Hand-over after the visit to a plant builder who runs 600 V, 60 Hz, three-wire busway up factory walls. They need a fusible bus plug: a box that hangs on the busway and feeds one branch circuit through a hand switch and three fuses. They would take 600 a year.

- **Rating:** 600 A, 480 A lasting, in a room of up to 40 °C. 200 kA short circuit with Class J fuses, which let through about 45 kA peak.
- **Fuses:** 203 mm long, 64 across, blades 51 x 9.5, bolts 152 apart. Changed from the front.
- **Busway:** flange 114 wide and 4 thick with bare edges for earthing; the body behind it is at most 90 wide. The outlet's rim is 140 wide and flush with the flange's face. Busbar tabs are 6.35 thick at 35 mm centres, their tips 18 behind that face. There is a hole for a locating pin and a slot for an interlock.
- **Cables:** two 500 kcmil a phase and two 1 AWG earths, from conduit below, which may hang 300 N on the box. The code wants 203 mm from terminal to facing wall if the cable turns there, 356 if it runs straight at the wall.
- **Size:** 600 wide, 800 high, 600 out from the busway's face, handle included through its swing. At most 75 kg, as it goes up by hoist.
- **Switching:** by hook stick from the floor, under 250 N. Contact speed must not depend on the operator. A few thousand operations.
- **Safety:** at ON the door opens only with a tool, and the plug can't go on or come off. The switch can't close with the door open. Earth connects first. Padlocks with 7 mm shackles on door and on OFF. The door opens 90 degrees. Whatever stays live at OFF is out of a finger's reach.
- **Insulation:** between phases 25 mm through air and 51 over surfaces, 25 to earth, or a barrier. IP40.

---

**What 600 A and 45 kA ask for**

At 2 A/mm² each phase needs 300 mm² of copper. The fault peak sets the bracing: conductors 35 mm apart push each other with 2×10⁻⁷ × 45,000² / 0.035 = 11.6 kN per metre, and at 100 mm apart with 4 kN per metre. So the poles spread to a pitch of 100 inside the box, and only the stabs keep the busway's 35.

The hanging load is milder. About 64 kg of plug and 300 N of conduit make 930 N. The hand load is 250 N on a 250 mm lever, or 62 N m at the shaft.

**Cables decide the height**

Switch above, fuses below, lugs at the bottom is the natural order. Lugs that face straight down would end 182 mm below the middle of the box, with its floor at 303. That leaves 121 mm of the 356 required, so the plug would grow from 700 to about 935 mm, past the limit of 800. I turn the mouths toward the door instead and set them back. They then have 224 mm in front of them, and the cables come up in one bend.

The box is 458 x 610 x 390 mm in 2 mm steel: one wrapper for top, back and bottom, and two side walls that unscrew. Sheet of 3 mm would add about 9 kg and use nearly all the mass allowance. There are no vents, because of IP40; heat leaves through the walls, the busway and the cables.

**Hanging on the flange**

Each end carries a bar 170 mm long, whose edge seats on the busway's face. Loose clamps would be awkward at height, so each M8 draw bolt turns its own hook behind the flange by the drag of a nylon patch, then pulls it tight. At 6 N m a bolt gives about 6 / (0.2 × 0.008) = 3.7 kN. The hook rests on its heel about 11 mm to one side of the bolt and on the flange 14 mm to the other, so 3.7 × 11 / 25 = 1.6 kN clamps the flange. Four hooks, two friction faces each and a coefficient of 0.15 hold about 1.9 kN against the 930 N.

A guide pin enters first. Bronze earth fingers then meet the flange's edges about 39 mm from home, and the phase fingers meet their tabs at about 25 mm.

**The current path**

Pairs of copper fingers, 50 x 3 mm with stainless springs behind them, grip each tab inside moulded tunnels. Straps of 50 x 6 mm run from there to the fixed contacts. Two rivet holes cut a strap to 226 mm² locally, or 2.7 A/mm², which a short length can bear. Twin blades of 32 x 5 mm carry the current to a hinge post, which is also the upper fuse pad.

Disc springs of 250 N at the hinge and 60 mm above it press the blades together. Contact force is 250 × 60 / 115 = 130 N a blade. A bush under each bolt sets that force, so it doesn't depend on the fitter's spanner.

The lower fuse pad and cable lug are one piece of tinned aluminium. Copper would add about 3 kg over the three.

**Taking speed away from the hand**

Blades fixed to the handle would be simpler, but a slow hand would draw a long arc. I put a compression spring between a crank pin at 55 mm radius and an anchor 205 mm below the shaft. The handle turns 100 degrees, the crank 66, the blades 26.

On opening, the driver's slot first runs free for 34 degrees. It then pushes the pin 27 degrees to dead centre, where the spring reaches about 2,180 N. The spring throws the crank, which meets the rotor arm 13 degrees later. There it gives 2,020 N × 17 mm = 34 N m before pin friction, against contact drag of 6 × 0.2 × (130 × 0.115 + 370 × 0.015) = 25 N m. The contacts part while the pin is still free of the driver; over the last 5 crank degrees it may have to carry the handle along.

On closing, the crank meets the rotor only 1 degree past dead centre, so the hand helps through the first few degrees. The contacts meet later, about 15 degrees past, with 37 N m from the spring.

A small second toggle takes the handle to its stop at either end. Silicone buffers stop the blades. The fixed contact slants, so the blades leave it last at their tips, between six steel arc plates a pole.

**Interlocks from moving parts already there**

The rotor arm has a beak in front of a catch on the door, with 4 mm between them; a screwdriver turns the catch clear. The same arm swings a hook into the busway's slot at ON. If the plug is offered up at ON, the hook's blunt head meets the housing about 40 mm from home, before the phases touch. When the door opens, a sprung slide moves 16 mm into the crank pin's way.

**Processes for 600 a year**

Sheet parts and flat mechanism parts are laser cut and bent, which needs no dedicated tools. Bends take one radius where they can, and holes stay clear of them. Driver, rotor arm and struts are case hardened, as pins bear on their edges. Shaft, pillars, studs and guide pin are turned from bar.

The insulating bases are compression moulded in BMC with 1 degree of draft and no undercuts; three line bases and three load bases a plug carry the tools. Flat insulation is routed from GPO-3 laminate. The clear shield is die cut and bent hot. Each kind of lug is sawn from a constant section. Fuses, buffers, hinges, disc springs, door strip and fasteners are bought.

**Order of assembly**

Liner, conduit plate, earth parts and hangers go on the wrapper. Each pole is built on its bases and screwed to a pan; arc chutes, stab base, keeper, mechanism, crossbar and shield follow. The pan goes into the wrapper from the front. Then come the side walls with their hoist eyes, hub and handle, and last the door and latch. The fitter bolts in the fuses on site.

**Check against the brief**

*Size:* met. 540 mm wide over hinge and handle bolt, 700 high with the handle at ON, 524 out from the busway with the handle level.

*Mass:* about 64 kg by estimate, 11 under the limit; the first plug is to be weighed. A bare box would give the hoist no hold, and eyes in the top wall would bend its 2 mm sheet. So an eye of 6 mm steel is screwed to each side wall, above the centre of mass. Even if one eye took the full 75 kg, or 736 N, its two M6 screws would press on the wall with only 736 / (2 × 6 × 2) = 31 MPa, and five seam screws would pass 147 N each to the back wall. The eyes are to be proof loaded and marked for 75 kg before the first lift.

*Fuses and cables:* met. The fuse bolts are 152 apart and face the door, and the lugs have 224 mm to bend in, against 203. A straight entry is given up.

*Busway:* open. A turning hook's corner reaches 20.4 mm from its bolt, so it passes a body 90 wide with only 66 − 20.4 − 45 = 0.6 mm to spare, which play can use up. That corner must be cut back.

*Conduit load:* to be tested; by the figures above the clamps hold about twice the hanging load. That is too little for friction alone overhead, as the patch's drag also uses up part of the 6 N m. A positive stop must catch the plug if the clamps slip: the guide pin, if the busway's hole and the pin's seat on the 2 mm back wall are fit for 1,180 N with the hand's pull, or else a bracket on the wall.

*600 A at 40 °C:* to be tested. I estimate blades near 105 °C at 480 A and 140 °C at 600 A, which is why the buffers are silicone.

*200 kA:* to be type tested.

*Hand force:* missed for a pull straight down. Square to the handle, the spring's 48 N m at 250 mm is 193 N; the second toggle and friction bring the estimate to about 230 N. But the spring is first felt with the handle 52 degrees from upright, where a downward pull has an arm of 197 mm and needs about 290 N. The handle must be longer, within the size limits, and then be tested.

*Contact speed and life:* to be tested.

*Interlocks, earth first, padlocks, door:* met. The smallest padlock hole is 8 mm and the door stops at 110 degrees. The box's paint is masked under the earth fingers and the earth lug, so that they sit on bare metal.

*Finger's reach:* to be tested with a probe. The blade slots are 7 mm wide, but about 19 mm stays open above the shield, with the fixed contacts 111 mm behind it.

*Air distances:* open. Tunnel walls are barriers at the stabs, but the straps pass the lower edge of the pan's window at 80 − 55 = 25 mm, the bare limit without tolerance. The window must reach lower.

*Surface distance:* missed on bare geometry at the keeper, where 28 mm of laminate lies between neighbouring straps. They are epoxy coated there, and that coat needs a test. The keeper must also gain raised barriers between the straps on both faces, to reach 51 mm without the coat; their height has to be worked out, and the tunnels' ends, which lie against the keeper, must make room.

*IP40:* to be tested; the corner reliefs are filled with sealer.

Two more weak spots remain. The open gap is 30 mm, but play in the crossbar may cut it to about 24 at one pole; the bar needs a closer fit in blades and rotor arm. And contacts and mechanism can be serviced only with the plug taken down.

The model below doesn't yet have the keeper's barriers, and its guide pin can't count as the positive stop until the busway's hole and the pin's seat are known to be fit. Both hold up its release, as do the hooks' corners, the handle, the pan's window and the crossbar's fit.

design.py (build123d, millimetres) builds the pieces and their assembly, and ends with product, the parts list, where each made piece names the folder of its shop programs. Its other words: bodies: what moves as one, the first standing still; joins: how the copies of a body hold; joints: a tree, each at 0 in the pose drawn; after: joints that move first; holds_by: the pair that keeps a setting, or hand, or load; stops: copies that meet at the end of a range; loops: pins that close a linkage; followers: pushed along until they touch; springs: their two ends; order: each copy with the way it comes from, and how far; show: about six seconds of the product at work; stands: false if it is held, hung or bolted down; mounted: what a wall, door or bench holds; comes_out: pulls right out; along: threaded on before the wire is fixed; pushed: stays until it is moved on; carries: the load of its use; yearly: how many are made in a year; spec: the ratings, loads, sizes and flows of such a product; tools: tool points with their payload; harnesses: wires and cables with their ends, holds and runs, cut to length. Part 1 of 3:

FILE: design.py
"""Fusible busway plug, 600 A, 600 V, three poles, drawn switched ON with its door shut."""
from math import atan2, cos, degrees, dist, radians, sin, tan

from build123d import *


# Fits: close play, running play, interference
GAP, PLAY, PRESS = 0.2, 0.3, 0.03

# Box and door. Heights count from the middle of the box, depths from the door's face.
SHEET, DOOR_T, THIN, BRACKET_T = 2, 1.5, 1.5, 3
BOX_W, BOX_H, FRONT, BACK = 458, 610, 5.5, 390
LIP, FLANGE = 18, 20
DOOR_W, DOOR_H, DOOR_D = 490, 622, 20
WALL, TOP = BOX_W / 2, BOX_H / 2
SEAM_X, SEAM_HOLE, SEAM_PILOT, LINER_HOLE = 218, 5.4, 3.8, 3.3
END_SCREWS = [(s * SEAM_X, 85 + 70 * i) for s in (1, -1) for i in range(5)]
BACK_SCREWS = [(s * SEAM_X, -260 + 130 * i) for s in (1, -1) for i in range(5)]
LINER_RIVETS = [(s * x, y) for s in (1, -1) for x, y in [(43, 132), (99, 132), (184, 132), (99, 280), (184, 280), (202, 335)]] + [(-43, 280)]
LINER_SCREWS = [(-70, 107), (70, 107)]
CONDUIT_Y, CONDUIT_OPENING = 90, (340, 100)
CONDUIT_SCREWS = [(x, CONDUIT_Y + y) for x in (-110, 110) for y in (-62, 62)]
HOIST_Y, HOIST_T, HOIST_SCREWS = 215, 6, [(-13, -26), (13, -26)]  # above the centre of mass; heights count from the top wall
HINGE_X, HINGE_Y, HINGE_Z, DOOR_SWING = -DOOR_W / 2, 26, (-210, 210), 110
HINGE_PITCH, LEAF_Y, STRAP_Y = 44, 12, 48
TAB_RIVETS = [(-197, -291), (-160, -291)]
TAB_STUD, WALL_STUD = (-178, -272), (60, -60)  # ends of the door's earth wire
WIRE_D, CLIP_RISE = 4.2, 5
DOOR_CLIP, WALL_CLIP = (TAB_STUD[0], TAB_STUD[1] + 42), (WALL_STUD[0], WALL_STUD[1] - 42)
GASKET_T, GASKET_W, STAB_GASKET_T, SEAL_T, SHIELD_T = 6, 8, 12, 1.5, 2

# Hangers, on a busway housing 114 wide. Heights count from the end wall. The lower one is like the upper
HANGER_H, BAR_W, BAR_Y, BUSWAY_Y = 32, 170, 370, 398
HANGER_BOLT, HANGER_PINS, HANGER_PIN_D = (42, 322), [(7, 319), (7, 358)], 6
DRAW_X, DRAW_Z, DRAW_HOLE, DRAW_PITCH = 66, 19.5, 8.5, 1.25
BUSWAY_FLANGE, HOOK_T, HOOK_SWING, DRAW_TURNS, DRAW_OUT = 4, 10, 90, 4, 18
HOOK_FLANK, HOOK_STOP_X = 7.5, 11.5
HOOK_Y = BUSWAY_Y + BUSWAY_FLANGE
MID = TOP + HANGER_H

# Switch axis. Pieces on it count from there; angles lean from upright toward the door.
AXIS_Y, AXIS_Z = 150, 99
HANDLE_X, HANDLE_T, HANDLE_L, HANDLE_W, EYE_D, HANDLE_ON = 269, 6, 250, 40, 22, 18
HANDLE_SWING, CRANK_SWING, ROTOR_SWING, PADLOCK_R = 100, 66, 26, 75
LOCK_RIVETS = [(y, PADLOCK_R + z) for y in (-14, 14) for z in (-33.5, 33.5)]

# Poles: 300 mm2 of copper a phase
POLE_PITCH, STAB_PITCH = 100, 35
BAR_T, BAR_H, BAR_R, BLADE_T, BLADE_W, BLADE_L = 6, 50, 7.5, 5, 32, 128
STRAP_Z, TIP_Y, STRAP_END, DOG_LEG, BEVEL, BEVEL_ANGLE = 105, -12, 264, (108, 146), 2, 20
PAD_Y, BASE_Y, PAN_Y, BASE_TOP, BASE_WALL, BASE_FOOT, DRAFT = 40, 46, 94, 10, 6, 6, 1
CROSSBAR, CROSSBAR_R, CROSSBAR_AT, CROSSBAR_X, SPRING_PIN_D, CLAMP_Z = 25, 1, (-28, 38), (-116, 178), 4, 60
BUSH_D, BUSH_HOLE, DISC_H = 9.9, 10.2, 0.7  # a disc spring is 1.15 high when free
BUFFER_D, BUFFER_L, BUFFER_STUD, ON_BUFFER_Z, OFF_BUFFER_R, OVERRUN = 25, 30, 18, 59, 120, 6
FUSE_X, FUSE_Z = -37.5, -114
FUSE_L, FUSE_D, FUSE_BODY, FUSE_BLADE, FUSE_BOLTS = 203, 64, 95, (51, 9.5), 152  # Class J, 600 A
UPPER_BOLT_Z, LOWER_BOLT_Z = FUSE_Z + FUSE_BOLTS / 2, FUSE_Z - FUSE_BOLTS / 2
POST_X, POST_SCREWS, CLIP_SCREWS, PAD_SCREWS = (-62, -14), [(-25, 10), (-50, 10)], [(-32, 92), (-32, 118)], [(-15, -17), (15, -17)]
LUG_TANG, EARTH_TANG, LUG_SCREW_L, EARTH_SCREW_L = 12, 7, 25, 20
LINE_BASE = dict(x0=-70, z0=-62, x1=27, z1=158, face=BASE_Y, nuts=[(FUSE_X, UPPER_BOLT_Z)])
LOAD_BASE = dict(x0=-30, z0=-222, x1=30, z1=-163, face=PAD_Y + LUG_TANG, nuts=[(0, LOWER_BOLT_Z)])
LINE_FEET, LOAD_FEET = [(14, -71), (-56, 168), (14, 168)], [(x, z) for x in (-41, 41) for z in (-148, -178)]
BASE_SCREWS = [(i * POLE_PITCH + x, z) for i in (-1, 0, 1) for x, z in LINE_FEET + [(FUSE_X + a, b) for a, b in LOAD_FEET]]
CLIP_T, CLIP_RIVET_Y, RIVET_PITCH = 6, 80, 26
CHUTE_W, CHUTE_SCREW_Z, FOOT_TAB, ARC_T, ARC_R, ARC_TAB, ARC_ANGLES = 36, 143, 8, 2, 133, 24, range(9, 30, 4)
CHUTE_BOSS, TONGUE_Z = 4, (80, 153)
BAFFLE_ANGLE, BAFFLE_AT, OFF_BUFFER_AT = 35, (18, 172), (-BLADE_W / 2 - BUFFER_L, OFF_BUFFER_R)
SHIELD_X, SHIELD_Y, SHIELD_Z = (-172, 134), -124, (74.5, 185)
SHIELD_SCREWS = [(x, z) for x in (-184, 147) for z in (100, 165)]
FINGER_T, FINGER_Y, FINGER_RIVET_Y, LEAF_T = 3, 184, 12, 1.2
STAB_FLANGE, KEEPER_T, SHROUD, SHROUD_OUT, SHROUD_IN = 11, 12, (110, 68), 73, 66
STAB_SCREWS = [(x, z) for x in (-78, 78) for z in (-25, 25)]
GUIDE_PIN_AT, EARTH_X, EARTH_Z, EARTH_LUG_AT = (-30, AXIS_Z), 57, -40, (150, -130)
GUIDE_PIN_L, GUIDE_PIN_NOSE, FOOT_THREAD = 84, 5, 16
EARTH_T, EARTH_RIVETS, EARTH_BOLTS = 2, [(34, -20), (34, 20)], [(-10, 0), (10, 0)]
LOAD_LUG = dict(section=[(0, 24), (0, -46), (36, -46), (36, -91), (76, -91), (76, -34), (LUG_TANG, -34), (LUG_TANG, 24)],
                width=66, ways=(-16, 16), clamp=(56, -59), bore=24, screw=20)  # two 500 kcmil
EARTH_LUG = dict(section=[(0, 12), (-EARTH_TANG, 12), (-EARTH_TANG, -12), (-30, -12), (-30, -44), (0, -44)],
                 width=40, ways=(-10, 10), clamp=(-15, -22), bore=14, screw=12)  # two 1 AWG

# Pan and mechanism
PAN_T, PAN_X, PAN_Z = 3, 201, (-190, 182)
PAN_SCREWS = [(x, z) for x in (-182, 182) for z in (-170, -65, 40, 145)]
FRAME_T, DRIVER_T, SLIDE_T, CRANK_T, ARM_T, STRUT_T, LEVER_T = 4, 6, 3, 4, 5, 3, 4
COLLAR_D, COLLAR_T, HUB_D, END_PLAY = 32, 8.4, 40, 0.8
DRIVER_X = PAN_X - COLLAR_T - DRIVER_T - GAP
SLIDE_X = DRIVER_X - SLIDE_T - GAP
CRANK_X = (SLIDE_X - CRANK_T - GAP, SLIDE_X - 2 * (CRANK_T + GAP) - 2 * (STRUT_T + GAP))
GUIDE_X = (sum(CRANK_X) + CRANK_T) / 2
ARM_X = CRANK_X[1] - ARM_T - GAP
INNER_X = ARM_X - 3 - FRAME_T - 2 * GAP
LEVER_X, SHAFT_X = INNER_X - LEVER_T - 2 * GAP, INNER_X - 1
SPAN = PAN_X - INNER_X - FRAME_T
SHAFT_D, SHAFT_AF, JOURNAL_D, PIN_D, PIVOT_D, PILLAR_D = 24, 18, 16, 12, 10, 16
CRANK_R, ANCHOR_R, STUD_R, STOP_ANGLE = 55, 205, 40, -65
CRANK_ON, STUD_ON = 153, 270 - ROTOR_SWING / 2  # dead centre is at 180
CRANK_OFF = CRANK_ON + CRANK_SWING
SEAT, SADDLE_W = 32, 16
HOME_R, HOME_ANCHOR_R, HOME_ANGLE, HOME_PIN_D, HOME_PIN_L, HOME_SEAT = 48, 150, 20, 6, 8, 27  # the toggle that takes the handle home
HOME_X = PAN_X - HOME_PIN_L / 2
SLIDE_TRAVEL, SLIDE_SEAT, SLIDE_PEG_Z = 16, 72, 22
PILLARS, FRAME_SCREWS = [(35, 66), (-38, -195), (65, -195)], [(120, 60), (120, -55), (120, -170)]
LEVER_PIVOT_Y, BUS_HOOK_X, HOOK_PINS = 140, 42, (95, 104)
ANCHOR = dict(d=PIN_D, clip=10, shoulder=PAN_X - GUIDE_X - STRUT_T - 1.5 * GAP, groove=PAN_X - GUIDE_X + STRUT_T + 1.5 * GAP, length=SPAN + FRAME_T + 1)
HOOK_POST = dict(d=PIVOT_D, clip=8, shoulder=PAN_X - PAN_T - LEVER_X - LEVER_T - GAP, groove=PAN_X - PAN_T - LEVER_X + GAP, length=PAN_X - PAN_T - LEVER_X + 3.8)
SHAFT_L, JOURNAL_L, COLLAR_AT, SHAFT_THREAD = HANDLE_X + HANDLE_T - 0.5 - SHAFT_X, DRIVER_X - GAP / 2 - SHAFT_X, PAN_X - COLLAR_T - SHAFT_X, 25
CROSSBAR_PINS = (ARM_X - 2.2, ARM_X + ARM_T + 2.2)
SHAFT_FLATS = [(JOURNAL_L, COLLAR_AT), (HANDLE_X - SHAFT_X, SHAFT_L)]

# Latch and door interlock
LATCH_AT, LATCH_T, LATCH_LIFT, LATCH_SLOT = (WALL + 3.6, 45, 187), 3, 12, (230, 191, 239.5, 221)
LATCH_TAIL, LATCH_SCREWS = 30, [(0, 0), (6, -32)]
OVERRIDE_AT, OVERRIDE_D, OVERRIDE_AF, OVERRIDE_TURN = (186, 73.5), 8, 6, 20
OVERRIDE_RIVETS = [(-21, 0.5), (-21, 33.5), (31, 33.5)]
CATCH_Y, CATCH_T, CATCH_TAIL, CATCH_SEAT_Z, BEAK_R, BEAK_GAP = 6.7, 3, -33, -6, 101.5, 4
OVERRIDE_HEAD, OVERRIDE_CHAMFER, OVERRIDE_SLOT = (10, 3.5), 0.8, 1.5
OVERRIDE_FLATS, OVERRIDE_L, OVERRIDE_THREAD = CATCH_Y - 0.1, CATCH_Y + CATCH_T + GAP, 6.5
LATCH_PIVOT = dict(length=LATCH_AT[0] + LATCH_T + PLAY - WALL - THIN, head=16, rim=2, bore=6.4)
PEG_W, PEG_L, RETURN_L = 5, 5, 28

# Fasteners: across flats, head, nut; washers: bore, outside, thickness; clips by groove: outside, thickness
HEX = {5: (8, 3.5, 4.7), 6: (10, 4, 5.2), 8: (13, 5.3, 6.8), 12: (18, 7.5, 10.8)}
WASHER = {6: (6.4, 12, 1.6), 8: (8.4, 16, 1.6), 10: (10.5, 20, 2), 16: (17, 30, 3), 24: (25, 44, 4)}
WIDE_WASHER = {4: (4.3, 12, 1), 6: (6.4, 18, 1.6)}
LOCK_NUT, CLINCH_HOLE = {5: 6.2, 6: 7}, 8.7
TAP_DRILL = {4: 3.3, 6: 5, 8: 6.8, 12: 10.2, 20: 17.5}
CLIP, GROOVE = {8: (16, 1), 10: (20, 1.2)}, {8: 1.1, 10: 1.3}
DOWN, TO_FRONT, TO_BACK, TO_RIGHT, TO_LEFT = Rot(X=180), Rot(X=90), Rot(X=-90), Rot(Y=90), Rot(Y=-90)
CUT = Mode.SUBTRACT
FOOTED = (Align.CENTER, Align.CENTER, Align.MIN)


def polar(radius, angle):
    return -radius * sin(radians(angle)), radius * cos(radians(angle))


def lean(a, b):
    return degrees(atan2(a[0] - b[0], b[1] - a[1]))


CRANK_PIN_AT, OFF_PIN_AT, ANCHOR_AT = polar(CRANK_R, CRANK_ON), polar(CRANK_R, CRANK_OFF), (0, -ANCHOR_R)
STUD_AT, STOP_AT = polar(STUD_R, STUD_ON), polar(STUD_R, STOP_ANGLE)
HOME_PIN_AT, HOME_ANCHOR_AT = polar(HOME_R, HOME_ANGLE - HANDLE_SWING / 2), polar(HOME_ANCHOR_R, HOME_ANGLE)
GUIDE_ANGLE, STRUT_L = lean(CRANK_PIN_AT, ANCHOR_AT), dist(CRANK_PIN_AT, ANCHOR_AT)
HOME_LEAN, HOME_L = lean(HOME_PIN_AT, HOME_ANCHOR_AT), dist(HOME_PIN_AT, HOME_ANCHOR_AT)
MAIN_STRUT = dict(pin=PIN_D, width=20.4, shoulder=17, seat=SEAT, near=ANCHOR_R - CRANK_R, far=dist(OFF_PIN_AT, ANCHOR_AT))
LEVER_ANGLE = degrees(atan2(-STUD_AT[1], LEVER_PIVOT_Y - STUD_AT[0]))


def at_y(y):
    """Upright plane at depth y; what is extruded from it grows toward the door."""
    return Plane.XZ.offset(-y)


def strip(points, thickness, radius=None):
    """Section of bent sheet along its middle line; the inside radius is one thickness unless given."""
    with BuildSketch() as section:
        with BuildLine():
            FilletPolyline(*points, radius=(radius or thickness) + thickness / 2)
        trace(line_width=thickness)
    return section.sketch


def outline(points, radius=0):
    with BuildSketch() as shape:
        Polygon(*points, align=None)
        if radius:
            fillet(shape.vertices(), radius)
    return shape.sketch


def rect(x0, y0, x1, y1, radius=0):
    return outline([(x0, y0), (x1, y0), (x1, y1), (x0, y1)], radius)


def holes(points, d):
    with Locations(*points):
        Circle(d / 2, mode=CUT)


def pierce(plane, points, d, reach=7):
    with Locations(*[plane.location * Pos(*p) for p in points]):
        Cylinder(d / 2, 2 * reach, mode=CUT)


def cored(y, points, d, depth):
    """Moulded holes that narrow from the face at y; depth counts toward the door."""
    with BuildPart() as pins:
        with BuildSketch(at_y(y)), Locations(*points):
            Circle(d / 2)
        extrude(amount=depth, taper=DRAFT)
    return pins.part


def arc_band(radius, start, end, width):
    with BuildSketch() as band:
        with BuildLine(mode=Mode.PRIVATE) as path:
            CenterArc((0, 0), radius, 90 + start, end - start)
        SlotArc(path.edge(), width)
    return band.sketch


def track(radius, start, end, slack=0):
    """Curved slot that is clear of a pin at its sides, and meets it at the two angles."""
    back = degrees((PLAY - slack) / radius)
    return arc_band(radius, start + back, end - back, PIN_D + 2 * PLAY)


def keyed(d, flats, angle=0):
    with BuildSketch() as hole:
        Circle(d / 2)
        Rectangle(2 * d, flats, rotation=angle, mode=Mode.INTERSECT)
    return hole.sketch


def make_ring(bore, outside, length):
    with BuildPart() as ring:
        with BuildSketch():
            Circle(outside / 2)
            Circle(bore / 2, mode=CUT)
        extrude(amount=length)
    return ring.part


def make_blind_thread(d, depth):
    """Room of a tapped hole, with the drill's run-on under it."""
    with BuildPart() as room:
        Cylinder(d / 2, depth, align=FOOTED)
        Cylinder(TAP_DRILL[d] / 2, depth + d / 2, align=FOOTED)
    return room.part


# ---- Box
def make_wrapper():
    """Top, back and bottom in one sheet."""
    front, top, back = FRONT + SHEET / 2, TOP - SHEET / 2, BACK - SHEET / 2
    with BuildPart() as wrapper:
        with BuildSketch(Plane.YZ):
            add(strip([(front, TOP - LIP), (front, top), (back, top), (back, -top), (front, -top), (front, LIP - TOP)], SHEET))
        extrude(amount=WALL, both=True)
        upper, lower, rear = Plane.XY.offset(top), Plane.XY.offset(-top), at_y(back)
        for end, s in ((upper, 1), (lower, -1)):
            pierce(end, END_SCREWS, SEAM_HOLE)
            pierce(end, [(s * HANGER_BOLT[0], HANGER_BOLT[1])], 13)
            pierce(end, [(s * x, y) for x, y in HANGER_PINS], HANGER_PIN_D + PLAY)
        pierce(upper, LINER_RIVETS, LINER_HOLE)
        pierce(upper, LINER_SCREWS, 6.6)
        pierce(lower, CONDUIT_SCREWS, CLINCH_HOLE)
        pierce(rear, BACK_SCREWS + [(s * (EARTH_X + x), EARTH_Z + z) for s in (1, -1) for x, z in EARTH_RIVETS], SEAM_HOLE)
        pierce(rear, [GUIDE_PIN_AT], 9)
        pierce(rear, [(EARTH_LUG_AT[0] + x, EARTH_LUG_AT[1] + z) for x, z in EARTH_BOLTS], 6.6)
        pierce(rear, [(x, AXIS_Z + z) for x, z in PAN_SCREWS], 7.5)
        pierce(rear, [(x, AXIS_Z + STRAP_Z + z) for x, z in STAB_SCREWS], 7)
        with BuildSketch(rear):
            with Locations((0, AXIS_Z + STRAP_Z)):
                RectangleRounded(SHROUD[0] + 2, SHROUD[1] + 2, 4)
            add(rect(BUS_HOOK_X - 5, AXIS_Z - 30, BUS_HOOK_X + 5, AXIS_Z + 44, 2))
        with BuildSketch(lower), Locations((0, CONDUIT_Y)):
            RectangleRounded(*CONDUIT_OPENING, 10)
        extrude(amount=SHEET, both=True, mode=CUT)
    return wrapper.part


def make_wall(s):
    """Side wall, s = 1 at the right: a pan whose flanges lie inside the wrapper. It unscrews for service."""
    web, top, front, back = -s * SHEET / 2, TOP - 1.5 * SHEET, FRONT + SHEET / 2, BACK - 1.5 * SHEET
    with BuildPart() as wall:
        with BuildSketch():
            add(strip([(-s * LIP, front), (web, front), (web, back), (-s * FLANGE, back)], SHEET))
        extrude(amount=TOP - 3 * SHEET, both=True)
        with Locations((0, FRONT, TOP), (0, FRONT, -TOP)):
            Box(3 * LIP, 4 * SHEET, 2 * LIP + 1, mode=CUT)
        with BuildSketch(at_y(BACK - 3 * SHEET)):
            add(strip([(-s * FLANGE, top), (web, top), (web, -top), (-s * FLANGE, -top)], SHEET))
        extrude(amount=BACK - FRONT - 5 * SHEET)
        pierce(Plane.XY, [(s * (x - WALL), y) for x, y in END_SCREWS[:5]], SEAM_PILOT, TOP)
        pierce(at_y(back), [(s * (x - WALL), z) for x, z in BACK_SCREWS[:5]], SEAM_PILOT)
        pierce(Plane.YZ, [(HOIST_Y + y, TOP + z) for y, z in HOIST_SCREWS], 6.6)
    return wall.part


def make_left_wall():
    with BuildPart() as wall:
        add(make_wall(-1))
        pierce(Plane.YZ, [(STRAP_Y, z + s * HINGE_PITCH / 2) for z in HINGE_Z for s in (1, -1)], 4.2)
        pierce(Plane.YZ, [WALL_STUD], 5)
    return wall.part


def make_right_wall():
    lock, latch = Pos(AXIS_Y, AXIS_Z) * Rot(Z=HANDLE_ON + HANDLE_SWING), Pos(*LATCH_AT[1:])
    with BuildPart() as wall:
        add(make_wall(1))
        pierce(Plane.YZ, [(AXIS_Y, AXIS_Z)], HUB_D + 6)
        pierce(Plane.YZ, [(lock * Pos(*p)).position for p in LOCK_RIVETS], 5.2)
        pierce(Plane.YZ, [(latch * Pos(*p)).position for p in LATCH_SCREWS], CLINCH_HOLE)
    return wall.part


def make_conduit_plate():  # punched on site for the conduits
    with BuildPart() as plate:
        with BuildSketch():
            with Locations((0, CONDUIT_Y)):
                RectangleRounded(CONDUIT_OPENING[0] + 48, CONDUIT_OPENING[1] + 44, 6)
            holes(CONDUIT_SCREWS, 7)
        extrude(amount=-SHEET)
    return plate.part


def make_hoist_eye():  # one on each side wall, which takes the load edge-on
    with BuildPart() as eye:
        with BuildSketch(Plane.YZ):
            add(rect(-22, -38, 22, 42, 10))
            holes([(0, 20)], 22)
            holes(HOIST_SCREWS, 6.6)
        extrude(amount=HOIST_T)
    return eye.part


def make_liner():  # keeps arc gas off the top wall
    with BuildPart() as liner:
        with BuildSketch():
            add(rect(FLANGE + 1 - WALL, 60, WALL - FLANGE - 1, 345, 3))
            holes(LINER_RIVETS, LINER_HOLE)
            holes(LINER_SCREWS, 6.6)
            holes([HANGER_BOLT], 36)
        extrude(amount=-SHEET)
    return liner.part


def make_shield():  # boxes in what stays live at OFF; each blade passes its floor in a slot too narrow for a finger
    (left, right), (floor, top), foot = SHIELD_X, SHIELD_Z, PAN_Y - SHIELD_T / 2
    with BuildPart() as shield:
        with BuildSketch(Plane.XY.offset(top)):
            add(strip([(left - 22, foot), (left, foot), (left, SHIELD_Y), (right, SHIELD_Y), (right, foot), (right + 22, foot)], SHIELD_T, 3))
        extrude(amount=floor + 7 - top)
        with BuildSketch(Plane.YZ.offset(left + 6)):
            add(strip([(SHIELD_Y, top), (SHIELD_Y, floor), (BASE_Y - 1, floor)], SHIELD_T, 3))
        extrude(amount=right - left - 12)
        with BuildSketch(Plane.XY.offset(floor)), GridLocations(POLE_PITCH, 0, 3, 1), GridLocations(BAR_T + BLADE_T, 0, 2, 1):
            RectangleRounded(BLADE_T + 2, 140, 2)
        extrude(amount=SHIELD_T, both=True, mode=CUT)
        pierce(at_y(foot), SHIELD_SCREWS, 7.5)
    return shield.part


# ---- Door, latch and door interlock
def make_door():
    x, z, y = (DOOR_W - DOOR_T) / 2, (DOOR_H - DOOR_T) / 2, DOOR_T / 2
    with BuildPart() as door:
        with BuildSketch():
            add(strip([(-x, DOOR_D), (-x, y), (x, y), (x, DOOR_D)], DOOR_T))
        extrude(amount=DOOR_H / 2 - 2 * DOOR_T, both=True)
        with BuildSketch(Plane.YZ):
            add(strip([(DOOR_D, -z), (y, -z), (y, z), (DOOR_D, z)], DOOR_T))
        extrude(amount=DOOR_W / 2 - 2 * DOOR_T, both=True)
        with BuildSketch(at_y(DOOR_D)):  # the flanges run on to close the corners
            with Locations((0, z), (0, -z)):
                Rectangle(DOOR_W, DOOR_T)
            with Locations((x, 0), (-x, 0)):
                Rectangle(DOOR_T, 2 * z - DOOR_T - 2 * PLAY)
        extrude(amount=DOOR_D - 2 * DOOR_T)
        with BuildSketch(at_y(DOOR_T)):
            add(rect(*LATCH_SLOT, 1))
        extrude(amount=DOOR_T, mode=CUT)
        pierce(Plane.XZ, [OVERRIDE_AT], OVERRIDE_D + GAP)
        pierce(Plane.XZ, TAB_RIVETS + [(OVERRIDE_AT[0] + a, OVERRIDE_AT[1] + b) for a, b in OVERRIDE_RIVETS], 3.2)
        pierce(Plane.YZ.offset(-x), [(LEAF_Y, h + s * HINGE_PITCH / 2) for h in HINGE_Z for s in (1, -1)], 4.2)
    return door.part


def make_door_gasket():  # a D-strip, butted at the bottom and squeezed to 4; its hollow is not drawn
    half = GASKET_W / 2
    with BuildPart() as gasket:
        with BuildSketch(Plane.XZ, mode=Mode.PRIVATE) as path:
            RectangleRounded(BOX_W + 1 - GASKET_W, BOX_H - 1 - GASKET_W, 8)
        with BuildSketch(Plane.YZ), Locations((GASKET_T - half, half + 0.5 - TOP)):
            Circle(half)
            Rectangle(GASKET_W, GASKET_W, align=(Align.MAX, Align.CENTER), mode=CUT)
            Rectangle(GASKET_T - half, GASKET_W, align=(Align.MAX, Align.CENTER))
        sweep(path=path.sketch.wire())
    return gasket.part


def make_earth_tab():  # carries the door's earth stud
    with BuildPart() as tab:
        with BuildSketch(Plane.XZ):
            add(outline([(-204, -296), (-153, -296), (-153, -284), (-168, -262), (-189, -262), (-204, -284)], 3))
            holes(TAB_RIVETS, 3.2)
            holes([TAB_STUD], 5)
        extrude(amount=-THIN)
    return tab.part


def make_hinge_strap():
    """Fixed half of a bought offset hinge with a stop."""
    reach = -WALL - HINGE_X - 1
    with BuildPart() as strap:
        with BuildSketch():
            add(strip([(0, 4), (reach, 4), (reach, STRAP_Y - HINGE_Y + 8)], 2))
            Circle(5)
            add(Rot(Z=-DOOR_SWING) * rect(-2, -10, 0, 0))
        extrude(amount=32, both=True)
        Cylinder(5.3, 30.4, mode=CUT)
        Box(24, 24, 30.4, mode=CUT)
        Cylinder(2.4, 32)
        pierce(Plane.YZ.offset(reach), [(STRAP_Y - HINGE_Y, s * HINGE_PITCH / 2) for s in (1, -1)], 4.2)
    return strap.part


def make_hinge_leaf():
    with BuildPart() as leaf:
        with BuildSketch():
            add(rect(DOOR_T, 5 - HINGE_Y, DOOR_T + 2, -5.5))
        extrude(amount=32, both=True)
        with BuildSketch():
            Circle(5)
            add(rect(DOOR_T, -6, DOOR_T + 2, 0))
            Circle(2.5, mode=CUT)
        extrude(amount=15, both=True)
        pierce(Plane.YZ, [(LEAF_Y - HINGE_Y, s * HINGE_PITCH / 2) for s in (1, -1)], 4.2)
    return leaf.part


def jaw(tail, height, turn):
    """Height of a lever's second jaw, which meets the far edge of a stop tab at the end of the turn."""
    return (tail + THIN / 2) * sin(radians(turn)) + height * cos(radians(turn))


def make_latch():
    """Its nose rides over the lower edge of the door's slot and its barb drops in front; pressed home, it draws the door in."""
    face, end, stop = -LATCH_AT[1] - GAP, LATCH_TAIL + 6, jaw(LATCH_TAIL, 11, LATCH_LIFT)
    with BuildPart() as latch:
        with BuildSketch(Plane.YZ):
            add(outline([(face, 5), (face, 0), (face - 3.5, -4), (-51, -4), (-68, 10), (-68, 16), (face, 22), (end, stop + 6), (end, stop), (22, stop),
                         (22, 5), (end, 5), (end, -5), (-14, -5), (-34, 5)], 0.8))
            add(rect(LATCH_TAIL - PEG_W / 2, -5 - PEG_L, LATCH_TAIL + PEG_W / 2, 0, 1))
            Circle(12)
            holes([(0, 0)], PIVOT_D)
            holes([(-55, 10)], 8)  # padlock
        extrude(amount=LATCH_T)
    return latch.part


def make_latch_bracket():  # seat of the spring and both stops of the latch
    seat, peg = -5 - RETURN_L, LATCH_AT[0] + LATCH_T / 2 - WALL
    with BuildPart() as bracket:
        with BuildSketch(Plane.XY.offset(seat - 10)):
            add(strip([(THIN / 2, -14), (THIN / 2, LATCH_TAIL), (12, LATCH_TAIL)], THIN, 1))
        extrude(amount=21 - seat)
        with BuildSketch(at_y(LATCH_TAIL + 1)):
            add(rect(-1, seat, 13, 5))
            add(rect(peg - PEG_W / 2, seat, peg + PEG_W / 2, seat + PEG_L), mode=CUT)
        extrude(amount=4, mode=CUT)
        pierce(Plane.YZ, LATCH_SCREWS, 6.6)
    return bracket.part


def make_latch_pivot():
    length, head, rim, bore = LATCH_PIVOT.values()
    with BuildPart() as pivot:
        Cylinder((PIVOT_D - PLAY) / 2, length, align=FOOTED)
        with Locations((0, 0, length)):
            Cylinder(head / 2, rim, align=FOOTED)
        Hole(bore / 2)
    return pivot.part


def make_override_screw():
    head, height = OVERRIDE_HEAD
    with BuildPart() as screw:
        Cylinder(head / 2, height, align=FOOTED)
        chamfer(screw.edges().sort_by(Axis.Z)[-1], OVERRIDE_CHAMFER)
        with BuildSketch():
            Circle((OVERRIDE_D - PLAY) / 2)
        extrude(amount=-OVERRIDE_L)
        with BuildSketch(Plane.XY.offset(-OVERRIDE_FLATS)), GridLocations(0, OVERRIDE_AF - PLAY + 4, 1, 2):
            Rectangle(head, 4)
        extrude(amount=-OVERRIDE_L, mode=CUT)
        with Locations((0, 0, -OVERRIDE_L)):
            add(make_blind_thread(4, OVERRIDE_THREAD), mode=CUT)
        with Locations((0, 0, height)):
            Box(2 * head, OVERRIDE_SLOT, 2 * OVERRIDE_SLOT, mode=CUT)
    return screw.part


def make_override_bracket():  # seat of the spring and both stops of the catch
    seat, peg = CATCH_SEAT_Z + RETURN_L, CATCH_Y + CATCH_T / 2
    with BuildPart() as bracket:
        with BuildSketch(Plane.XY.offset(-21)):
            add(strip([(CATCH_TAIL, 14), (CATCH_TAIL, DOOR_T + THIN / 2), (20, DOOR_T + THIN / 2)], THIN))
        extrude(amount=63)
        with BuildSketch(at_y(DOOR_T + THIN)), Locations((26, OVERRIDE_RIVETS[2][1])):
            SlotCenterToCenter(10, 8)
            Rectangle(14, 8, align=(Align.MAX, Align.CENTER))
        extrude(amount=THIN)
        with BuildSketch(Plane.YZ.offset(CATCH_TAIL - 1)):
            add(rect(0, -15, 15, seat))
            add(rect(peg - PEG_W / 2, seat - PEG_L, peg + PEG_W / 2, seat), mode=CUT)
        extrude(amount=4, mode=CUT)
        pierce(Plane.XZ, [(0, 0)], OVERRIDE_D + 0.4)
        pierce(Plane.XZ, OVERRIDE_RIVETS, 3.2)
    return bracket.part


def make_catch():  # its barb lies behind the rotor arm's beak at ON
    y, z, face = CATCH_Y + CATCH_T / 2, AXIS_Z - OVERRIDE_AT[1], AXIS_Y - BEAK_R + BEAK_GAP
    end, stop = CATCH_TAIL - 6, -jaw(-CATCH_TAIL, 21, OVERRIDE_TURN)
    with BuildPart() as catch:
        with BuildSketch(Plane.YZ.offset(-12)):
            add(strip([(y, 0), (y, z), (face, z)], CATCH_T, 6))
        extrude(amount=20)
        with BuildSketch(Plane.XY.offset(z - CATCH_T / 2)):
            add(outline([(8, face), (8, face + 20), (-10, face + 20), (-25, face + 2), (-25, face)]))
        extrude(amount=CATCH_T)
        with BuildSketch(at_y(CATCH_Y + CATCH_T)):
            Circle(10)
            add(outline([(0, 0), (-20, CATCH_SEAT_Z), (end, CATCH_SEAT_Z), (end, -15), (-20, -15), (-20, stop), (-30, stop), (-30, stop - 7), (-12, stop - 7)], 0.8))
            add(rect(CATCH_TAIL - PEG_W / 2, -10, CATCH_TAIL + PEG_W / 2, CATCH_SEAT_Z + PEG_L, 1))
        extrude(amount=CATCH_T)
        with BuildSketch(at_y(CATCH_Y + CATCH_T)):
            add(keyed(OVERRIDE_D, OVERRIDE_AF, 45))
        extrude(amount=CATCH_T, mode=CUT)
    return catch.part


# ---- Hangers and what else meets the busway
def make_hanger_base():
    with BuildPart() as base:
        with BuildSketch() as shape:
            add(outline([(-20, 268), (94, 268), (94, 386), (-67, 386), (-67, 338), (-20, 338)]))
            fillet(shape.vertices().sort_by_distance((-20, 338, 0))[0], 25)
            holes([HANGER_BOLT], 13)
            holes(HANGER_PINS, HANGER_PIN_D + PLAY)
        extrude(amount=BRACKET_T)
    return base.part


def make_hanger_plate():
    """The ends of its upright place the hook seats for welding."""
    t, y = BRACKET_T, BAR_Y + 1.5 * BRACKET_T
    with BuildPart() as plate:
        with BuildSketch(Plane.YZ):
            add(strip([(BAR_Y - 10, t / 2), (y, t / 2), (y, HANGER_H - 3 * t)], t))
        extrude(amount=DRAW_X - HOOK_FLANK, both=True)
        with BuildSketch() as shape:
            add(outline([(-9, 283), (76, 283), (85, 300), (85, BAR_Y - 2), (-54, BAR_Y - 2), (-54, 349), (-9, 349)]))
            fillet(shape.vertices().sort_by_distance((-9, 349, 0))[0], 30)
        extrude(amount=t)
        pierce(Plane.XY, [HANGER_BOLT], 13)
        pierce(Plane.XY, HANGER_PINS, HANGER_PIN_D - PRESS)
    return plate.part


def make_hanger_washer():
    with BuildPart() as washer:
        with BuildSketch():
            RectangleRounded(48, 74, 2)
            holes([(0, 0)], 13)
        extrude(amount=BRACKET_T)
    return washer.part


def make_hanger_bar():
    """Its rear edge seats on the busway's face."""
    y, z, low = BAR_Y + BRACKET_T / 2, HANGER_H - BRACKET_T / 2, 12
    with BuildPart() as bar:
        with BuildSketch(Plane.YZ):
            add(strip([(y, low), (y, z), (BUSWAY_Y, z)], BRACKET_T, 2))
        extrude(amount=BAR_W / 2, both=True)
        with Locations((-37, y, low), (37, y, low)):
            Box(28, 2 * BRACKET_T, 5, mode=CUT)
        pierce(at_y(y), [(-DRAW_X, DRAW_Z), (DRAW_X, DRAW_Z)], DRAW_HOLE)
    return bar.part


def make_hook_seat():  # its heel is level with the back of the busway's flange
    foot = BAR_Y + BRACKET_T - HOOK_Y
    with BuildPart() as seat:
        with BuildSketch():
            add(outline([(-HOOK_FLANK, foot), (17, foot), (17, 0), (6, 0), (6, -3), (-HOOK_FLANK, -3)]))
        extrude(amount=HOOK_FLANK, both=True)
        pierce(Plane.XZ, [(0, 0)], 9, -foot)
        pierce(Plane.XZ, [(HOOK_STOP_X, 0)], SPRING_PIN_D, -foot)
    return seat.part


def make_hook():
    """Tightening turns it until its tail meets the stop pin, with its toe behind the busway's flange; loosening turns it clear."""
    stop = SPRING_PIN_D / 2
    with BuildPart() as hook:
        with BuildSketch(Plane.XZ):
            Circle(9)
            add(rect(-9, HOOK_FLANK, 9, 9), mode=CUT)
            add(outline([(18, stop), (18, HOOK_FLANK), (-19, HOOK_FLANK), (-19, -HOOK_FLANK), (-14, -12.5), (-stop, -12.5), (-stop, stop)]))
            holes([(0, 0)], 8)
        extrude(amount=-HOOK_T)
    return hook.part


def make_guide_pin():  # enters the outlet before the stabs
    with BuildPart() as pin:
        Cylinder(PILLAR_D / 2, GUIDE_PIN_L, align=FOOTED)
        chamfer(pin.edges().sort_by(Axis.Z)[-1], GUIDE_PIN_NOSE)
        add(make_blind_thread(8, FOOT_THREAD), mode=CUT)
    return pin.part


def make_backing_plate():  # spreads a knock on the guide pin
    with BuildPart() as plate:
        with BuildSketch():
            RectangleRounded(60, 60, 4)
            holes([(0, 0)], 9)
        extrude(amount=FRAME_T)
    return plate.part


def make_earth_finger():
    """A hairpin, sprung 2.5 mm by the bare edge of the busway's flange, which it meets before the phases do. A fault current presses it on."""
    t = EARTH_T
    with BuildPart() as finger:
        with BuildSketch():
            add(strip([(45, t / 2), (17, t / 2), (17, 62), (2, 62), (-2, 4)], t, 4))
        extrude(amount=35, both=True)
        pierce(Plane.XZ, EARTH_RIVETS, 5.2)
    return finger.part


def make_stab_base():  # three tunnels that enter the busway's outlet, and reach 12 past the bare fingers at each end
    with BuildPart() as base:
        with BuildSketch(Plane.XZ):
            RectangleRounded(180, 78, 6)
        extrude(amount=STAB_FLANGE, taper=DRAFT)
        with BuildSketch(Plane.XZ), Locations(*STAB_SCREWS):
            Circle(9)
        extrude(amount=SHROUD_IN, taper=DRAFT)
        for reach in (SHROUD_IN, -SHROUD_OUT):
            with BuildSketch(Plane.XZ):
                RectangleRounded(*SHROUD, 5)
            extrude(amount=reach, taper=DRAFT)
            with BuildSketch(Plane.XZ), GridLocations(STAB_PITCH, 0, 3, 1):
                RectangleRounded(27, BAR_H + 4, 2)
            extrude(amount=reach, taper=-DRAFT, mode=CUT)
        add(cored(-SHROUD_IN, STAB_SCREWS, 9.4, -SHROUD_IN), mode=CUT)
    return base.part


def make_keeper():  # braces the straps against fault forces
    with BuildPart() as keeper:
        with BuildSketch(Plane.XZ):
            add(rect(-92, -45, 92, 39, 4))
            with GridLocations(STAB_PITCH, 0, 3, 1):
                SlotCenterPoint((0, BAR_H / 2), (0, -BAR_H / 2), BAR_T + 1, mode=CUT)
            holes(STAB_SCREWS, 6)
        extrude(amount=KEEPER_T)
    return keeper.part


def make_stab_gasket():  # squeezed to 8 by the busway's outlet, a box 140 wide on its housing
    with BuildPart() as gasket:
        with BuildSketch(Plane.XZ):
            add(rect(-70, -50, 70, STRAP_Z + 50, 8))
            add(rect(-57, -37, 57, STRAP_Z + 37, 3), mode=CUT)
        extrude(amount=-STAB_GASKET_T)
    return gasket.part


def make_finger():  # a pair grips a busbar tab 6.35 thick at its ridges, which the tab lifts 1.3 mm each
    x = FINGER_T / 2
    with BuildPart() as finger:
        with BuildSketch():
            add(strip([(x, 0), (x, 86), (x - 1.2, 102), (x + 2.4, 115)], FINGER_T))
        extrude(amount=BAR_H / 2, both=True)
        with BuildSketch(Plane.YZ), Locations((80, 0)):
            SlotCenterToCenter(100, 3)
        extrude(amount=12, both=True, mode=CUT)
        pierce(Plane.YZ, [(FINGER_RIVET_Y, s * RIVET_PITCH / 2) for s in (1, -1)], 6.2)
    return finger.part


def make_finger_spring():
    x = LEAF_T / 2
    with BuildPart() as spring:
        with BuildSketch():
            add(strip([(x, 2), (x, 30), (x + 3, 56), (x, 82)], LEAF_T, 5))
        extrude(amount=BAR_H / 2 - 2, both=True)
        pierce(Plane.YZ, [(FINGER_RIVET_Y, s * RIVET_PITCH / 2) for s in (1, -1)], 6.2)
    return spring.part


# ---- Poles
def make_strap(offset, bevelled):
    """From the stab to the fixed contact; its tip slants, so that the blades part last inside the arc plates. Epoxy insulates it in the keeper."""
    lead, half = BEVEL / tan(radians(BEVEL_ANGLE)), BAR_T / 2
    with BuildPart() as strap:
        with BuildSketch():
            add(strip([(0, TIP_Y), (0, DOG_LEG[0]), (offset, DOG_LEG[1]), (offset, STRAP_END)], BAR_T, BAR_R) if offset else rect(-half, TIP_Y, half, STRAP_END))
        extrude(amount=BAR_H / 2, both=True)
        with BuildSketch(Plane(Pos(0, TIP_Y, BAR_H / 2) * Rot(X=ROTOR_SWING))):
            add(rect(-BAR_T, -BAR_H, BAR_T, 0))
            for s in (1, -1) if bevelled else ():
                add(outline([(s * half, 0), (s * half, lead), (s * (half - BEVEL), 0)]))
        extrude(amount=2 * BAR_H, both=True, mode=CUT)
        for x, y in ((0, CLIP_RIVET_Y), (offset, FINGER_Y + FINGER_RIVET_Y)):
            pierce(Plane.YZ.offset(x), [(y, s * RIVET_PITCH / 2) for s in (1, -1)], 6.2)
    return strap.part


def make_left_strap(bevelled=True):
    return make_strap(POLE_PITCH - STAB_PITCH, bevelled)


def make_middle_strap(bevelled=True):
    return make_strap(0, bevelled)


def make_right_strap(bevelled=True):
    return make_strap(STAB_PITCH - POLE_PITCH, bevelled)


def make_strap_clip():
    x, y = -(BAR_T + CLIP_T) / 2, BASE_Y + BASE_TOP + CLIP_T / 2
    with BuildPart() as clip:
        with BuildSketch(Plane.XY.offset(STRAP_Z)):
            add(strip([(-43, y), (x, y), (x, CLIP_RIVET_Y + 12)], CLIP_T))
        extrude(amount=BAR_H / 2, both=True)
        pierce(at_y(y), CLIP_SCREWS, 6)
        pierce(Plane.YZ.offset(x), [(CLIP_RIVET_Y, STRAP_Z + s * RIVET_PITCH / 2) for s in (1, -1)], 6.2)
    return clip.part


def make_base_hollow(x0, z0, x1, z1, face, nuts):
    """Room under a base, less a boss for each nut."""
    with BuildPart() as hollow:
        with BuildSketch(at_y(PAN_Y)):
            add(rect(x0 + BASE_WALL, z0 + BASE_WALL, x1 - BASE_WALL, z1 - BASE_WALL, 3))
        extrude(amount=PAN_Y - face - BASE_TOP, taper=DRAFT)
        with BuildSketch(at_y(face + BASE_TOP)), Locations(*nuts):
            Circle(15)
        extrude(amount=-7, taper=3 * DRAFT, mode=CUT)
    return hollow.part


def make_base(x0, z0, x1, z1, face, nuts, screws, flange, feet):
    """Hollow insulating base on a flange; an M12 nut is trapped under the fuse's bolt."""
    with BuildPart() as base:
        with BuildSketch(at_y(PAN_Y)):
            add(rect(x0, z0, x1, z1, 5))
        extrude(amount=PAN_Y - face, taper=DRAFT)
        with BuildSketch(at_y(PAN_Y)):
            add(rect(*flange, 5))
        extrude(amount=BASE_FOOT, taper=DRAFT)
        add(make_base_hollow(x0, z0, x1, z1, face, nuts), mode=CUT)
        with BuildSketch(at_y(face)), Locations(*nuts):
            RegularPolygon(HEX[12][0] / 2 + 0.35, 6, major_radius=False)
        extrude(amount=-HEX[12][2] - GAP, taper=DRAFT, mode=CUT)
        add(cored(face, nuts, 14, -2 * BASE_TOP), mode=CUT)
        add(cored(face, screws, 7.2, -BASE_TOP), mode=CUT)
        add(cored(PAN_Y - BASE_FOOT, feet, 7.2, -BASE_FOOT), mode=CUT)
    return base.part


def make_line_base():
    x0, z0, x1, z1, *_ = LINE_BASE.values()
    left, right, top = POST_X[0] - PLAY, POST_X[1] + PLAY, BAR_H / 2 + PLAY
    with BuildPart() as base:
        add(make_base(**LINE_BASE, screws=POST_SCREWS + CLIP_SCREWS + [(0, ON_BUFFER_Z)], flange=(x0, z0 - 18, x1, z1 + 18), feet=LINE_FEET))
        with BuildSketch(at_y(BASE_Y)):  # kerbs that aim the post
            add(outline([(left - 4, -52), (left, -52), (left, top), (right, top), (right, top + 4), (left - 4, top + 4)], 1))
            add(rect(right, -58, right + 4, -top - 3, 1))
        extrude(amount=4, taper=DRAFT)
        with BuildSketch(at_y(BASE_Y + BASE_TOP)), Locations((0, STRAP_Z)):
            Rectangle(BAR_T + 0.6, BAR_H + 0.6)
        extrude(amount=BASE_TOP, taper=-DRAFT, mode=CUT)
        with BuildSketch(at_y(BASE_Y)), Locations((0, sum(TONGUE_Z) / 2)), GridLocations(CHUTE_W + SHEET, 0, 2, 1):  # grooves for the cheeks
            Rectangle(SHEET + 1, TONGUE_Z[1] - TONGUE_Z[0] + 2)
        extrude(amount=-6.5, taper=DRAFT, mode=CUT)
        with BuildSketch(at_y(BASE_Y)), Locations((0, CHUTE_SCREW_Z)):  # boss that keeps the foot's tabs away from the cheeks' edge
            RectangleRounded(30, 18, 2)
        extrude(amount=CHUTE_BOSS, taper=DRAFT)
        add(cored(BASE_Y - CHUTE_BOSS, [(0, CHUTE_SCREW_Z)], 7.2, -BASE_TOP - CHUTE_BOSS), mode=CUT)
        with BuildSketch(at_y(BASE_Y)):  # barrier to the next pole
            add(rect(-69, -56, -64, 40, 2))
        extrude(amount=30, taper=DRAFT)
    return base.part


def make_load_base():
    return make_base(**LOAD_BASE, screws=[(x, LOWER_BOLT_Z + z) for x, z in PAD_SCREWS], flange=(-49, -190, 49, -139), feet=LOAD_FEET)


def make_post():  # hinge of the blades and upper fuse pad
    y = PAD_Y + BAR_T / 2
    with BuildPart() as post:
        with BuildSketch():
            add(strip([(POST_X[0], y), (0, y), (0, -20)], BAR_T, BAR_R))
        extrude(amount=BAR_H / 2, both=True)
        fillet(post.edges().filter_by(Axis.X).group_by(Axis.Y)[0], 18)
        with BuildSketch(at_y(BASE_Y)):
            add(rect(POST_X[0], UPPER_BOLT_Z - 22, POST_X[1], 0))
        extrude(amount=BAR_T)
        pierce(Plane.YZ, [(0, 0)], BUSH_HOLE)
        pierce(at_y(y), [(FUSE_X, UPPER_BOLT_Z)], 13)
        pierce(at_y(y), POST_SCREWS, 6)
    return post.part


def make_blade():  # greased; it bears with 130 N on the fixed contact and 370 on the post
    half, (y, z), ear = BLADE_W / 2, CROSSBAR_AT, CROSSBAR / 2 + 8
    with BuildPart() as blade:
        with BuildSketch(Plane.YZ):
            add(outline([(half, 0), (half, BLADE_L), (-half, BLADE_L), (-half, 85), (y - ear, z + ear), (y - ear, z - ear), (-12, 0)], 4))
            Circle(21)
            holes([(0, 0), (0, CLAMP_Z)], BUSH_HOLE)
            with Locations(CROSSBAR_AT):
                Rectangle(CROSSBAR + 0.5, CROSSBAR + 0.5, mode=CUT)
        extrude(amount=BLADE_T)
    return blade.part


def make_pivot_bush():  # the bolt is tightened on it, so that its length sets the disc springs at hinge and jaw
    return make_ring(6.2, BUSH_D, BAR_T + 2 * (BLADE_T + DISC_H))


def make_blade_spacer():  # thinner than the contact, so that the blades bear on it
    return make_ring(BUSH_HOLE, 16, BAR_T - 2 * GAP)


def make_crossbar():
    with BuildPart() as bar:
        with BuildSketch(Plane.YZ.offset(CROSSBAR_X[0])):
            RectangleRounded(CROSSBAR, CROSSBAR, CROSSBAR_R)
        extrude(amount=CROSSBAR_X[1] - CROSSBAR_X[0])
        pierce(Plane.XZ, [(x, 0) for x in CROSSBAR_PINS], SPRING_PIN_D, CROSSBAR)
    return bar.part


def make_cheek():  # side of an arc chute
    with BuildPart() as cheek:
        with BuildSketch(Plane.YZ):
            add(outline([(BASE_Y, 76), (-115, 76), (-115, 140), (-55, 182), (BASE_Y, 182)], 2))
            add(rect(0, TONGUE_Z[0], BASE_Y + 6, TONGUE_Z[1], 1))
            with Locations(*[Rot(Z=a) * Pos(0, ARC_R) for a in ARC_ANGLES], Rot(Z=BAFFLE_ANGLE) * Pos(*BAFFLE_AT) * Rot(Z=90)):
                RectangleRounded(ARC_T + PLAY, ARC_TAB + 1.2, 0.8, mode=CUT)
            with Locations(Pos(BASE_Y - CHUTE_BOSS - CLIP_T / 2, CHUTE_SCREW_Z), Rot(Z=ROTOR_SWING) * Pos(*OFF_BUFFER_AT) * Pos(-CLIP_T / 2, 0)):
                RectangleRounded(CLIP_T + PLAY, FOOT_TAB + 1.2, 0.8, mode=CUT)
        extrude(amount=SHEET)
    return cheek.part


def make_baffle():  # turns the arc gas away from the door, toward the liner
    with BuildPart() as baffle:
        with BuildSketch():
            RectangleRounded(CHUTE_W - GAP, 72, 2)
            Rectangle(CHUTE_W + 2 * SHEET, ARC_TAB)
            with GridLocations(CHUTE_W - GAP, ARC_TAB + 2, 2, 2):  # reliefs for the router
                Circle(1, mode=CUT)
        extrude(amount=SHEET / 2, both=True)
    return baffle.part


def make_arc_plate(staked=True):
    span, head, spread = CHUTE_W + 2 * SHEET, 1.5, 4
    with BuildPart() as plate:
        with BuildSketch():
            RectangleRounded(CHUTE_W, 54, 2)
            Rectangle(span if staked else span + 2 * head * (1 + spread / ARC_TAB), ARC_TAB)
            if staked:
                with GridLocations(span + head, 0, 2, 1):
                    Rectangle(head, ARC_TAB + spread)
            add(outline([(-10, -30), (10, -30), (10, 1), (0, 14), (-10, 1)], 2), mode=CUT)
        extrude(amount=ARC_T / 2, both=True)
    return plate.part


def make_chute_foot():  # one holds the chute on its base, and one carries the buffer for OFF
    with BuildPart() as foot:
        with BuildSketch():
            RectangleRounded(CHUTE_W - GAP, 18, 2)
            Rectangle(CHUTE_W + 2 * SHEET, FOOT_TAB)
            holes([(0, 0)], 6)
        extrude(amount=CLIP_T)
    return foot.part


def make_lug(section, width, ways, clamp, bore, screw):
    """Cables enter from the door's side, and set screws clamp them from below."""
    y, z = clamp
    with BuildPart() as lug:
        with BuildSketch(Plane.YZ):
            add(outline(section))
        extrude(amount=width / 2, both=True)
        pierce(at_y(y), [(x, z) for x in ways], bore, 25)
        with BuildSketch(Plane.XY.offset(z)), Locations(*[(x, y) for x in ways]):
            Circle(screw / 2)
        extrude(amount=-width, mode=CUT)
    return lug.part


def make_load_lug():  # its tang is the fuse's lower pad; it is set back, to leave the cables 224 mm to bend in
    with BuildPart() as lug:
        add(make_lug(**LOAD_LUG))
        pierce(Plane.XZ, [(0, 0)], 13, LUG_TANG)
        pierce(Plane.XZ, PAD_SCREWS, 6, LUG_TANG)
    return lug.part


def make_earth_lug():
    with BuildPart() as lug:
        add(make_lug(**EARTH_LUG))
        pierce(Plane.XZ, EARTH_BOLTS, 6.6, EARTH_TANG)
    return lug.part


def make_fuse():
    width, thickness = FUSE_BLADE
    with BuildPart() as fuse:
        Cylinder(FUSE_D / 2, FUSE_BODY)
        Box(width, thickness, FUSE_L)
        pierce(Plane.XZ, [(0, s * FUSE_BOLTS / 2) for s in (1, -1)], 13.5)
    return fuse.part


def make_pan():  # one window for all three phases
    x, front, foot = PAN_X - PAN_T / 2, PAN_Y + PAN_T / 2, BACK - SHEET - AXIS_Y - PAN_T / 2
    slide = SLIDE_X + SLIDE_T / 2
    with BuildPart() as pan:
        with BuildSketch(Plane.XY.offset(PAN_Z[0])):
            add(strip([(32 - PAN_X, foot), (-x, foot), (-x, front), (x, front), (x, foot), (PAN_X - 32, foot)], PAN_T))
        extrude(amount=PAN_Z[1] - PAN_Z[0])
        with BuildSketch(at_y(front)):
            add(rect(-137, 55, 131, 157, 6))
            add(rect(LEVER_X - 13, -31, LEVER_X + LEVER_T + 2, 22, 2))
            with Locations((slide, 0)):
                Rectangle(SLIDE_T + 0.6, 20.4)
            with Locations((slide, SLIDE_PEG_Z)):
                Rectangle(SLIDE_T + 0.6, PEG_W + 0.6)
        extrude(amount=PAN_T, both=True, mode=CUT)
        pierce(at_y(front), BASE_SCREWS + SHIELD_SCREWS, CLINCH_HOLE)
        pierce(at_y(foot), PAN_SCREWS, CLINCH_HOLE)
        pierce(Plane.YZ.offset(x), FRAME_SCREWS, CLINCH_HOLE)
        pierce(Plane.YZ.offset(x), [(LEVER_PIVOT_Y, 0)], 9)
    return pan.part


# ---- Quick-make, quick-break mechanism
def make_frame_plate(shape, bearing):
    """The ends of its curved slot stop the crank pin."""
    with BuildPart() as plate:
        with BuildSketch(Plane.YZ):
            add(shape)
            holes([(0, 0)], bearing)
            holes(PILLARS, 8.4)
            add(track(CRANK_R, CRANK_ON, CRANK_OFF), mode=CUT)
        extrude(amount=FRAME_T)
    return plate.part


def make_outer_plate():  # its window clears the handle's spring
    with BuildPart() as plate:
        add(make_frame_plate(outline([(-52, -222), (156, -222), (156, 80), (40, 80), (-32, 156), (-76, 156), (-76, 24), (-52, 0)], 6), SHAFT_D))
        with BuildSketch(Plane.YZ):
            add(outline([(-60, 39), (-33, 39), (2, 52), (21, 67), (-29, 130), (-63, 120)], 3))
            with Locations(HOME_ANCHOR_AT):
                Circle(5.1 / 2)
        extrude(amount=FRAME_T, mode=CUT)
        pierce(Plane.YZ, FRAME_SCREWS, 7)
        pierce(Plane.YZ, [(LEVER_PIVOT_Y, 0)], 9)
        pierce(Plane.YZ, [STOP_AT, ANCHOR_AT], 8.4)
    return plate.part


def make_inner_plate():  # its second slot lets the rotor run on into the buffers, and its window clears the main spring
    with BuildPart() as plate:
        add(make_frame_plate(outline([(-52, -222), (88, -222), (88, 80), (15, 80), (-14, 16), (-52, -32)], 6), JOURNAL_D))
        with BuildSketch(Plane.YZ):
            add(track(STUD_R, STUD_ON - OVERRUN, STUD_ON + ROTOR_SWING + OVERRUN))
            add(outline([(-35, -72), (43, -68), (19, -180), (-18, -180)], 4))
            with Locations(ANCHOR_AT):
                Circle(PIN_D / 2)
        extrude(amount=FRAME_T, mode=CUT)
    return plate.part


def make_pillar():
    return make_ring(8, PILLAR_D, SPAN)


def make_stud():  # stops the driver; a second one, on the rotor, works the busway hook
    return make_ring(8, PIN_D, PAN_X - DRIVER_X - GAP)

def make_shaft():  # the outer plate lies between its collar and the hub
    with BuildPart() as shaft:
        Cylinder((JOURNAL_D - PLAY) / 2, JOURNAL_L, align=FOOTED)
        with Locations((0, 0, JOURNAL_L)):
            Cylinder((SHAFT_D - PLAY) / 2, SHAFT_L - JOURNAL_L, align=FOOTED)
        chamfer(shaft.edges().sort_by(Axis.Z)[0], 0.5)
        with Locations((0, 0, COLLAR_AT)):
            Cylinder(COLLAR_D / 2, COLLAR_T, align=FOOTED)
        for start, end in SHAFT_FLATS:
            with Locations((0, 0, start)), GridLocations(SHAFT_AF - PLAY + 6, 0, 2, 1):
                Box(6, SHAFT_D, end - start, align=FOOTED, mode=CUT)
        add(Pos(0, 0, SHAFT_L) * DOWN * make_blind_thread(12, SHAFT_THREAD), mode=CUT)
    return shaft.part


def make_driver():  # its lost motion lets the spring throw the crank ahead of the hand
    slot = (CRANK_R, CRANK_OFF - HANDLE_SWING, CRANK_ON)
    with BuildPart() as driver:
        with BuildSketch(Plane.YZ):
            Circle(STUD_R + 14)
            with Locations(HOME_PIN_AT):
                Circle(9)
            holes([HOME_PIN_AT], HOME_PIN_D)
            add(arc_band(*slot, 28))
            add(track(*slot, PLAY), mode=CUT)
            add(track(STUD_R, STOP_ANGLE - HANDLE_SWING, STOP_ANGLE), mode=CUT)
            add(keyed(SHAFT_D, SHAFT_AF, -HANDLE_SWING), mode=CUT)
        extrude(amount=DRIVER_T)
    return driver.part


def make_crank():
    with BuildPart() as crank:
        with BuildSketch(Plane.YZ):
            SlotCenterPoint((0, CRANK_R / 2), (0, CRANK_R), 30)
            holes([(0, 0)], JOURNAL_D)
            holes([(0, CRANK_R)], PIN_D - PRESS)
        extrude(amount=CRANK_T)
    return crank.part
